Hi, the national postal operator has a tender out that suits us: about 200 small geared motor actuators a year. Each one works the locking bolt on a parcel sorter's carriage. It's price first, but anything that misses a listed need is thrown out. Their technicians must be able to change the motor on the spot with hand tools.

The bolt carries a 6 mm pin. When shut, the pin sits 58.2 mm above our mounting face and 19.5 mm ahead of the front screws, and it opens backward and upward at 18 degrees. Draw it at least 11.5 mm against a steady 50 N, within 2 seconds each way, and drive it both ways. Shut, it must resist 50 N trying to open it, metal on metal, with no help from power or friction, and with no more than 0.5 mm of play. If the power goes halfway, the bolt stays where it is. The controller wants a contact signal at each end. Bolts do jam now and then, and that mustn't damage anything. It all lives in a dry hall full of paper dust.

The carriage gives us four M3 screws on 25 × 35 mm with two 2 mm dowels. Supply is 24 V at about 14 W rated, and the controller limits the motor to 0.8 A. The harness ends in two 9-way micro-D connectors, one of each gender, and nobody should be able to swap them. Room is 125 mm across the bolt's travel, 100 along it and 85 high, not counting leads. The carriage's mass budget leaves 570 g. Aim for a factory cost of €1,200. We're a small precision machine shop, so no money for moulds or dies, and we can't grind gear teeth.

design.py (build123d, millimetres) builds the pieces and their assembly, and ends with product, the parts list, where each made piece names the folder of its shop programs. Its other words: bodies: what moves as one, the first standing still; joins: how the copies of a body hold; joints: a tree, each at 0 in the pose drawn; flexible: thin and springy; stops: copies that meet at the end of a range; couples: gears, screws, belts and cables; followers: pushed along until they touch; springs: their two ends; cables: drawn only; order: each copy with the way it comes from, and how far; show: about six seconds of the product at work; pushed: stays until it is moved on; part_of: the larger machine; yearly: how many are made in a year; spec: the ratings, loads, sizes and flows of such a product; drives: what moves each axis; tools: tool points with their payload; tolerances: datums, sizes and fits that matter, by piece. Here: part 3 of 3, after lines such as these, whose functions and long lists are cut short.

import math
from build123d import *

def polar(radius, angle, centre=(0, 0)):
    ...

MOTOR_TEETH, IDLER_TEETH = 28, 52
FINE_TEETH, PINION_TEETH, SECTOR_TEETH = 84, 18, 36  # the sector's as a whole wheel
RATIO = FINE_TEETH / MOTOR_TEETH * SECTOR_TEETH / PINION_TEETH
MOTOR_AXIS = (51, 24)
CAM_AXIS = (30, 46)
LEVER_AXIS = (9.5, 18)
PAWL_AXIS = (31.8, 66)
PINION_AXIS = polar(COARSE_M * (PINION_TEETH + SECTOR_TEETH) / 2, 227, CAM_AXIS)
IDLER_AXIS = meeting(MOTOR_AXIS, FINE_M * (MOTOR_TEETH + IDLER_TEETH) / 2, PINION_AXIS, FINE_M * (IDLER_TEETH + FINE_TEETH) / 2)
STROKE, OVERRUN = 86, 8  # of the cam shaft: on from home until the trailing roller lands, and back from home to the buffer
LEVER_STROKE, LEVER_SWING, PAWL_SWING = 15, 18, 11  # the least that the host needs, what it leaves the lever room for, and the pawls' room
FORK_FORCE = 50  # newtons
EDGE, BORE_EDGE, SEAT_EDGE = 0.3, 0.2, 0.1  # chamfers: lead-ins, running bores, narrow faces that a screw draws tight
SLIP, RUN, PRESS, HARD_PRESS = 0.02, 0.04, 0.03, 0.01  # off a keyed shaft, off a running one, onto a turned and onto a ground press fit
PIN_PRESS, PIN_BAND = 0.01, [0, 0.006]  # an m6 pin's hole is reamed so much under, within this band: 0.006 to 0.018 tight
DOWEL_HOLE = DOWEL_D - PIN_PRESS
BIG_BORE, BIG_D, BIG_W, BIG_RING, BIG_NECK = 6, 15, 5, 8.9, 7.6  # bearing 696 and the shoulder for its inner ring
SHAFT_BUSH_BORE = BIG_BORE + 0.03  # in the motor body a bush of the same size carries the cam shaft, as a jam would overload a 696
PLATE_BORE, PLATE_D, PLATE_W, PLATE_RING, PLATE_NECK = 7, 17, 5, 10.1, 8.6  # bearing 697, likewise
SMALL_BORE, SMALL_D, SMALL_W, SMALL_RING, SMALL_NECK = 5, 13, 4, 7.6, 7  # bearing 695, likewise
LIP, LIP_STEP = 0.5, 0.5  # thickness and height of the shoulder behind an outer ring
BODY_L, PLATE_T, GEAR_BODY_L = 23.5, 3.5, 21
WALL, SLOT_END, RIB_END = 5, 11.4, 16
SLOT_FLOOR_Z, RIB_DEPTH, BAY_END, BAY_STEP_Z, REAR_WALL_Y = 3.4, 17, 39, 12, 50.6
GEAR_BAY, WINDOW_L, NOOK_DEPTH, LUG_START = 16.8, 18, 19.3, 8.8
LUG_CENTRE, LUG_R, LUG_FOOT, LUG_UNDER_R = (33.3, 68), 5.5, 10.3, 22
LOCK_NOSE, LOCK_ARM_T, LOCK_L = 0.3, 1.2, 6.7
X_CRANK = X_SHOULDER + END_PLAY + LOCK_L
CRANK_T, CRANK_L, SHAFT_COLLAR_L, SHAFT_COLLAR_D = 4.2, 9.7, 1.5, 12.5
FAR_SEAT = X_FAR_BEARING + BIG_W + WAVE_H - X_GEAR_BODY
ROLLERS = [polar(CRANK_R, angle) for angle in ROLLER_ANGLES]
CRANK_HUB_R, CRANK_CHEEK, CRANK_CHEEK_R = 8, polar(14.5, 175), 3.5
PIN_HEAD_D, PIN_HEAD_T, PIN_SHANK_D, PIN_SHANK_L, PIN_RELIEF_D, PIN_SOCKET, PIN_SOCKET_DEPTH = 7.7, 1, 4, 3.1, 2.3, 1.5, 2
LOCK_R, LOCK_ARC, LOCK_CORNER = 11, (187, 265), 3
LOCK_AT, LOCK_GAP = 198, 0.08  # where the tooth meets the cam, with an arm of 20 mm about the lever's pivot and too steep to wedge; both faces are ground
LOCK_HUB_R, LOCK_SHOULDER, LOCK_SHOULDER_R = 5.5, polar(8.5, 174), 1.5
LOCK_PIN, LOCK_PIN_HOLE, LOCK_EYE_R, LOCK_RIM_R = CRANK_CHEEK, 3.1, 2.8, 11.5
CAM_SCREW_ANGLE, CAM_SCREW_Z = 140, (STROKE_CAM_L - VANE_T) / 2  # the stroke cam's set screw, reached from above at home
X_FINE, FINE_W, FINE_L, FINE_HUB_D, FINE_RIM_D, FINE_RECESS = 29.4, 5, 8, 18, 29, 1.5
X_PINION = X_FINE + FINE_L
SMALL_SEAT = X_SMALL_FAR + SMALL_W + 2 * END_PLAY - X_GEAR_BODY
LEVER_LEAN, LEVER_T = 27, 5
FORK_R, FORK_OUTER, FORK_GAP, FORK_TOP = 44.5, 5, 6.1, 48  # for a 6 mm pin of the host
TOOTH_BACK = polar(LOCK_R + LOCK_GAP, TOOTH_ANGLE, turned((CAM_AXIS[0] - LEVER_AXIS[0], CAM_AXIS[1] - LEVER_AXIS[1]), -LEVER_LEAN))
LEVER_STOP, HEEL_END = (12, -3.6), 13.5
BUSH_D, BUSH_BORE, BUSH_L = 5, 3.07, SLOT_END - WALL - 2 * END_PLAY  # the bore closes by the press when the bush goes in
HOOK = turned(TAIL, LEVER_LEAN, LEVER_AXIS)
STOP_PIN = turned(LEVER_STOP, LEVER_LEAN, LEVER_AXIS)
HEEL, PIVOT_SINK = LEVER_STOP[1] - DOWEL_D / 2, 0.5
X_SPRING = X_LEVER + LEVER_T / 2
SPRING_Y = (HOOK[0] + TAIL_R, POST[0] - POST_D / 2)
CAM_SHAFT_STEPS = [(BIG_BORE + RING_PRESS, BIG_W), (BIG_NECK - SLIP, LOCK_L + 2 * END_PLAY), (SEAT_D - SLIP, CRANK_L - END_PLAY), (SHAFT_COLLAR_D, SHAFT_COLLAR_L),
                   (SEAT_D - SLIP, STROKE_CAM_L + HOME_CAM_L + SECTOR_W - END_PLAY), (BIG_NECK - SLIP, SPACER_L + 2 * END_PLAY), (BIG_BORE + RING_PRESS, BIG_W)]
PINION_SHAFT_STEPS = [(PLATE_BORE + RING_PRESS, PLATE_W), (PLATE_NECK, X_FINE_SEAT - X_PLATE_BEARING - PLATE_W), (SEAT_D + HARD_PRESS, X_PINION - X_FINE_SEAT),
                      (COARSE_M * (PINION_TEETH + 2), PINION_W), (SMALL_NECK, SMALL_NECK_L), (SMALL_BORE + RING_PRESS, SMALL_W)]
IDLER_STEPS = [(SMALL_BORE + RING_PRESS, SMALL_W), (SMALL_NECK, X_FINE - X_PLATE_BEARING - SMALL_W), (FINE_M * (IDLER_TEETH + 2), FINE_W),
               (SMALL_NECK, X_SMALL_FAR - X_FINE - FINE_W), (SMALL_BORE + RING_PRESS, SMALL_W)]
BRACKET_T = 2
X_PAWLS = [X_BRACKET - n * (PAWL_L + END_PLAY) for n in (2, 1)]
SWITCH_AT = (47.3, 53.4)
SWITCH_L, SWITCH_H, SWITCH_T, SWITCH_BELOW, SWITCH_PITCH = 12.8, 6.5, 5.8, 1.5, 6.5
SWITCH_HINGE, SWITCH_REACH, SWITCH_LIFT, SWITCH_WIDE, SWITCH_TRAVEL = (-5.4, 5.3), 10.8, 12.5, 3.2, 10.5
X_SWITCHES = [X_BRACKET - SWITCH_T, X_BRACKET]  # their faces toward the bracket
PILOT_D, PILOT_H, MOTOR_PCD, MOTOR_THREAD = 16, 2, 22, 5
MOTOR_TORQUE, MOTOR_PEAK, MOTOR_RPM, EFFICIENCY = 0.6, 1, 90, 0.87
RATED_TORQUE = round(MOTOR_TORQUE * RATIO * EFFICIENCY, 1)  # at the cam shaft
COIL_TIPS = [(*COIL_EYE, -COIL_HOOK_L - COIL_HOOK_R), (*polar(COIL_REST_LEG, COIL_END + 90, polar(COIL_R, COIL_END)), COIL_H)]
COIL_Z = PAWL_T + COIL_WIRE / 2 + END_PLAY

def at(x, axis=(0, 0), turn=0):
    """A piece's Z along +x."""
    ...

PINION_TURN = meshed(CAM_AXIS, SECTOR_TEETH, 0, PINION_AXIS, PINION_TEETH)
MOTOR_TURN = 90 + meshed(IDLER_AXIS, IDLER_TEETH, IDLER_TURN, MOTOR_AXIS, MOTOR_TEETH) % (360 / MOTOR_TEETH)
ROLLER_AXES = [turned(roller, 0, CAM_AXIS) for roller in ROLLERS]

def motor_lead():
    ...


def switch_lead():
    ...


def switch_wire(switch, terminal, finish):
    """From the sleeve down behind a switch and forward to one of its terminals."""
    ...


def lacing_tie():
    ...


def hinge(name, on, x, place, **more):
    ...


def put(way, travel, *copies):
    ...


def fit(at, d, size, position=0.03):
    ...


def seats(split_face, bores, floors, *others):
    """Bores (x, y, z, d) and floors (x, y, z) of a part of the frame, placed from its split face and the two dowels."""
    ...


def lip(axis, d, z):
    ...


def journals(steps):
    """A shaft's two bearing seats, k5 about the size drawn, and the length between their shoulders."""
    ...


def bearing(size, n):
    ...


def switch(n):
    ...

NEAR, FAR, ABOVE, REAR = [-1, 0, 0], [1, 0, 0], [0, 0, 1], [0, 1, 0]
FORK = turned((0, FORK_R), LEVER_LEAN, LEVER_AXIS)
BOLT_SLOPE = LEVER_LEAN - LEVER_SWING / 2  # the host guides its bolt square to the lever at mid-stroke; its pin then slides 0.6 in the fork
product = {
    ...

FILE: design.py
    "joints": [
        hinge("cam shaft", "frame", X_CRANK, CAM_AXIS, range=[-OVERRUN, STROKE]),
        hinge("pinion shaft", "frame", X_PINION, PINION_AXIS),
        hinge("idler", "frame", X_FINE, IDLER_AXIS),
        hinge("motor shaft", "frame", BODY_L, MOTOR_AXIS),
        hinge("trailing roller", "cam shaft", X_SPRING, ROLLER_AXES[0]),
        hinge("leading roller", "cam shaft", X_SPRING, ROLLER_AXES[1]),
        hinge("lever", "frame", X_SPRING, LEVER_AXIS, axis=NEAR, range=[0, LEVER_SWING]),
        hinge("stroke pawl", "frame", X_PAWLS[0], PAWL_AXIS, axis=NEAR, range=[0, PAWL_SWING]),
        hinge("home pawl", "frame", X_PAWLS[1], PAWL_AXIS, axis=NEAR, range=[0, PAWL_SWING]),
        *[hinge(name, "frame", x - SWITCH_T / 2, (SWITCH_AT[0] - SWITCH_HINGE[0], SWITCH_AT[1] + SWITCH_HINGE[1]), range=[0, SWITCH_TRAVEL])
          for name, x in zip(("stroke switch", "home switch"), X_SWITCHES)],
    ],
    "couples": [
        {"follows": "pinion shaft", "drive": "cam shaft", "ratio": -SECTOR_TEETH / PINION_TEETH, "between": ["Pinion shaft-1", "Sector gear-1"]},
        {"follows": "idler", "drive": "pinion shaft", "ratio": -FINE_TEETH / IDLER_TEETH, "between": ["Idler gear-1", "Fine gear-1"]},
        {"follows": "motor shaft", "drive": "idler", "ratio": -IDLER_TEETH / MOTOR_TEETH, "between": ["Motor pinion-1", "Idler gear-1"]},
    ],
    "followers": [
        {"joint": "lever", "between": ["Fork lever-1", "Roller-2", "Lock cam-1", "Roller-1"], "pushed": True},  # its spring also takes up the play, toward its stop
        {"joint": "stroke pawl", "between": ["Stroke pawl-1", "Stroke cam-1"], "toward": -1},
        {"joint": "home pawl", "between": ["Home pawl-1", "Home cam-1"], "toward": -1},
        {"joint": "stroke switch", "between": ["Limit switch lever-1", "Trip screw-1"], "toward": -1},
        {"joint": "home switch", "between": ["Limit switch lever-2", "Trip screw-2"], "toward": -1},
    ],
    "stops": [
        {"joint": "lever", "at": 0, "between": ["Fork lever-1", "Lever stop pin-1"]},
        {"joint": "cam shaft", "at": -OVERRUN, "between": ["Sector gear-1", "Buffer-1"]},
        {"joint": "cam shaft", "at": STROKE, "between": ["Roller-1", "Fork lever-1"]},
    ],
    "springs": [
        {"copy": "Lever spring-1", "from": ["lever", [X_SPRING, SPRING_Y[0], HOOK[1]]], "to": ["frame", [X_SPRING, SPRING_Y[1], HOOK[1]]]},
        *[{"copy": f"Pawl spring-{n}", "from": [body, list((at(x + COIL_Z, PAWL_AXIS) * Pos(COIL_TIPS[0])).position)], "to": ["frame", list((at(x + COIL_Z, PAWL_AXIS) * Pos(COIL_TIPS[1])).position)]}
          for n, body, x in zip((1, 2), ("stroke pawl", "home pawl"), X_PAWLS)],
    ],
    "drives": [{"joint": "cam shaft", "by": ["Gearhead-1", "Motor shaft-1"], "rated": RATED_TORQUE,
                "peak": round(MOTOR_PEAK * RATIO * EFFICIENCY, 1), "speed": MOTOR_RPM * 6 / RATIO, "brake": True}],
    "tools": [{"on": "Fork lever-1", "at": [X_SPRING, *FORK], "payload_kg": FORK_FORCE / 10}],  # the pull of the host's bolt, not a carried mass
    # Supply, from the host's controller:
    #   24 V, 0.5 A rated, fused and limited to 0.8 A, the peak torque: the host's H-bridge feeds the motor through two contacts of the
    #   motor plug. It should hold the current to the rated 0.5 A on the way home, which the buyer has yet to answer, and stop if the encoder shows that the bolt has stuck.
    #   24 V, 0.1 A: the host's brake output lifts the brake through two more contacts, for as long as the motor runs.
    #   5 V, 20 mA: the encoder, through the motor plug (supply, ground, A, B); the ninth contact is the screen.
    #   Home and stroke switch: COM, NO and NC of each through the switch plug to the host's 24 V inputs. Each trip screw is set so
    #   that its switch clicks a quarter of a millimetre before the pawl is on the top of its lobe.
    #   Out: the host slows down on the encoder, the stroke switch reports the stroke made, and the motor creeps on until the trailing
    #   roller has landed. Home: the home switch lets go with the lever already locked, and the host stops on it, 14 degrees or more
    #   from the buffer. The host's emergency stop takes the 24 V from motor and brake, and the fork stays where it is.
    "cables": [
        motor_lead(),
        switch_lead(),
        lacing_tie(),
        *[switch_wire(n, terminal, finish) for n in (0, 1) for terminal, finish in enumerate(("#8a8d90 plastic", "#55585c plastic", "#8a3a30 plastic" if n else "black plastic"))],
    ],
    "order": [
        {"put": ["Motor body-1"]},
        put(FAR, 30, "Spring post-1", "Frame dowel-1", "Frame dowel-2", "Shaft bush-1"),
        {"group": "lever", "steps": [{"put": ["Fork lever-1"]}, put(FAR, 10, "Lever bush-1")]},
        put([0, -1, 0], 45, "@lever"),
        put(NEAR, 20, "Lever pivot-1"),
        put(FAR, 30, "Lever stop pin-1"),
        {"put": ["Lever spring-1"], "path": [[0, 0, 0.5], [30, 0, 0]]},
        {"group": "crank", "steps": [
            {"put": ["Roller crank-1"]},
            put(NEAR, 12, "Lock cam pin-1"),
            *[step for n in (1, 2) for step in (
                {"group": f"roller {n}", "steps": [{"put": [f"Roller pin-{n}"]}, put(FAR, 15, f"Roller-{n}")]},
                put(NEAR, 15, f"@roller {n}"),
                put(FAR, 10, f"Roller nut-{n}"))]]},
        {"group": "cam shaft", "steps": [
            {"put": ["Cam shaft-1"]},
            put(REAR, 10, "Crank key-1"),
            put(NEAR, 30, "@crank"),
            put(NEAR, 20, "Lock cam-1"),
            put(FAR, 30, "Stroke cam-1"),
            put([0, *polar(1, CAM_SCREW_ANGLE)], 8, "Set screw-2"),
            put(REAR, 10, "Cam key-1")]},
        put(FAR, 30, "@cam shaft"),
        put(FAR, 30, "Middle plate-1"),
        {"group": "idler", "steps": [{"put": ["Idler gear-1"]}, put(NEAR, 10, *bearing("Small", 2)), put(FAR, 10, *bearing("Small", 3))]},
        put(FAR, 30, "@idler"),
        {"group": "pinion shaft", "steps": [
            {"put": ["Pinion shaft-1"]},
            put([0, *polar(1, PINION_TURN)], 10, "Gear key-1"),
            put(NEAR, 20, "Fine gear-1"),
            put(NEAR, 10, *bearing("Plate", 1)),
            put(FAR, 10, *bearing("Small", 1))]},
        put(FAR, 30, "@pinion shaft"),
        put(FAR, 25, "Home cam-1"),
        put(FAR, 20, "Sector gear-1"),
        put(FAR, 10, "Shaft spacer-1"),
        put(FAR, 10, *bearing("Main", 1)),
        {"group": "gear body", "steps": [{"put": ["Gear body-1"]}, put(NEAR, 15, "Buffer-1"), put(NEAR, 25, "Wave washer-1"), put(NEAR, 12, "Bracket pin-1", "Bracket pin-2")]},
        put(FAR, 30, "@gear body"),
        put(FAR, 35, "Frame screw-1", "Frame screw-2", "Top screw-1"),
        put(NEAR, 35, "Ear screw-1"),
        {"group": "gearmotor", "steps": [
            {"put": ["Gearhead-1", "Motor can-1", "Motor brake-1", "Motor end shield-1", "Encoder cap-1", "Lead boot-1", "Motor shaft-1"]},
            put(FAR, 25, "Motor pinion-1"),
            put([0, *polar(1, MOTOR_TURN)], 6, "Set screw-1")]},
        put(NEAR, 50, "@gearmotor"),
        put(FAR, 35, "Motor screw-1", "Motor screw-2"),
        {"group": "switch unit", "steps": [
            {"put": ["Switch bracket-1"]},
            put(NEAR, 15, *switch(2)),
            put(NEAR, 15, *switch(1)),
            put(NEAR, 10, "Switch washer-1", "Switch washer-2"),
            put(NEAR, 20, "Small screw-3", "Small screw-4")]},
        {"put": ["@switch unit"], "path": [[-BRACKET_T - EDGE, 0, 0], [0, 0, 30]]},
        put(FAR, 20, "Small screw-1", "Small screw-2"),
        {"group": "pawls", "steps": [
            {"put": ["Pawl sleeve-1"]},
            put(FAR, 15, "Stroke pawl-1"),
            put(FAR, 15, "Pawl spring-1"),
            put(FAR, 15, "Home pawl-1"),
            put(FAR, 15, "Pawl spring-2"),
            put(ABOVE, 8, "Trip screw-1", "Trip screw-2")]},
        {"put": ["@pawls"], "path": [[0, -6.5, 0], [0, 0, 25]]},
        put(NEAR, 15, "Pawl screw-1"),
        put(FAR, 10, "Lead clip-1"),
        put(FAR, 10, "Clip washer-1"),
        put(FAR, 10, "Clip screw-1"),
        put(NEAR, 20, "Motor plug shell-1", "Motor plug insert-1", "Jack screw-1", "Jack screw-2"),
        put(FAR, 20, "Switch plug shell-1", "Switch plug insert-1", "Switch plug contacts-1"),
    ],
    "show": [
        {"move": {"cam shaft": STROKE}, "seconds": 1.8},
        {"move": {"cam shaft": 30}, "seconds": 1},
        {"move": {"cam shaft": STROKE}, "seconds": 1},
        {"move": {"cam shaft": 0}, "seconds": 2},
    ],
    "spec": {
        "grams": 570, "volts": 24, "watts": 14, "size": [None, None, LUG_CENTRE[1] + LUG_R],
        "work": [{"drive": "cam shaft", "by": "motor", "out": "lever", "travel": LEVER_STROKE, "newtons": FORK_FORCE * FORK_R, "rated": round(1000 * RATED_TORQUE)}],
        "loads": [{"on": "Fork lever-1", "newtons": FORK_FORCE, "way": [0, *polar(-1, BOLT_SLOPE)], "at": [X_SPRING, *FORK]}],
        "mates": [["Motor body-1", "M3"], ["Gear body-1", "M3"]],
    },

    "tolerances": {
        "Motor body": seats(BODY_L, [(*CAM_AXIS, WALL / 2, BIG_D)], [lip(CAM_AXIS, BIG_D, LIP)],
                            *[fit((*axis, RIB_END - 2), DOWEL_HOLE, PIN_BAND) for axis in (LEVER_AXIS, STOP_PIN)]),
        "Middle plate": seats(PLATE_T, [(*PINION_AXIS, PLATE_T / 2, PLATE_D), (*IDLER_AXIS, PLATE_T / 2, SMALL_D), (*MOTOR_AXIS, PLATE_T / 2, PILOT_D)],
                              [lip(PINION_AXIS, PLATE_D, LIP), lip(IDLER_AXIS, SMALL_D, LIP), (CAM_AXIS[0], SLOT_FLOOR_Z, 0)]),
        "Gear body": seats(0, [(*CAM_AXIS, WINDOW_L, BIG_D), *[(*axis, WINDOW_L, SMALL_D) for axis in (PINION_AXIS, IDLER_AXIS)]],
                           [lip(CAM_AXIS, BIG_D, FAR_SEAT), *[lip(axis, SMALL_D, SMALL_SEAT) for axis in (PINION_AXIS, IDLER_AXIS)]]),
        "Roller crank": {"general": "ISO 2768-fH", "datums": [[0, CRANK_HUB_R - 1, 0], [0, 0, CRANK_L / 2]],
                         "features": [fit((*LOCK_PIN, CRANK_T / 2), DOWEL_HOLE, PIN_BAND), *[fit((*roller, CRANK_T / 2), PIN_SHANK_D, "H7") for roller in ROLLERS]]},
        "Cam shaft": journals(CAM_SHAFT_STEPS),
        "Shaft bush": {"general": "ISO 2768-fH", "datums": [[BIG_RING / 2, 0, 0], [(BIG_D + PRESS) / 2, 0, BIG_W / 2]],
                       "features": [fit(((BIG_D + PRESS) / 2, 0, BIG_W / 2), BIG_D + PRESS, [-0.002, 0.009], 0.01),
                                    fit((0, 0, BIG_W / 2), SHAFT_BUSH_BORE, [-0.006, 0.006], 0.01)]},
        "Pinion shaft": journals(PINION_SHAFT_STEPS),
        "Idler gear": journals(IDLER_STEPS),
        "Fork lever": {"general": "ISO 2768-fH", "datums": [[0, BUSH_D, 0], [0, 0, LEVER_T / 2], [LEVER_STOP[0], HEEL, LEVER_T / 2]],
                       "features": [{"at": [*TOOTH_BACK, LEVER_T / 2], "place": 0.015, "ra": 0.4}]},
        "Lock cam": {"general": "ISO 2768-fH", "datums": [[0, LOCK_HUB_R - 1, LOCK_L], [0, 0, LOCK_L / 2]],
                     "features": [fit((*polar(LOCK_R, LOCK_AT), LOCK_L / 2), 2 * LOCK_R, "h6", 0.02)]},
    },
}
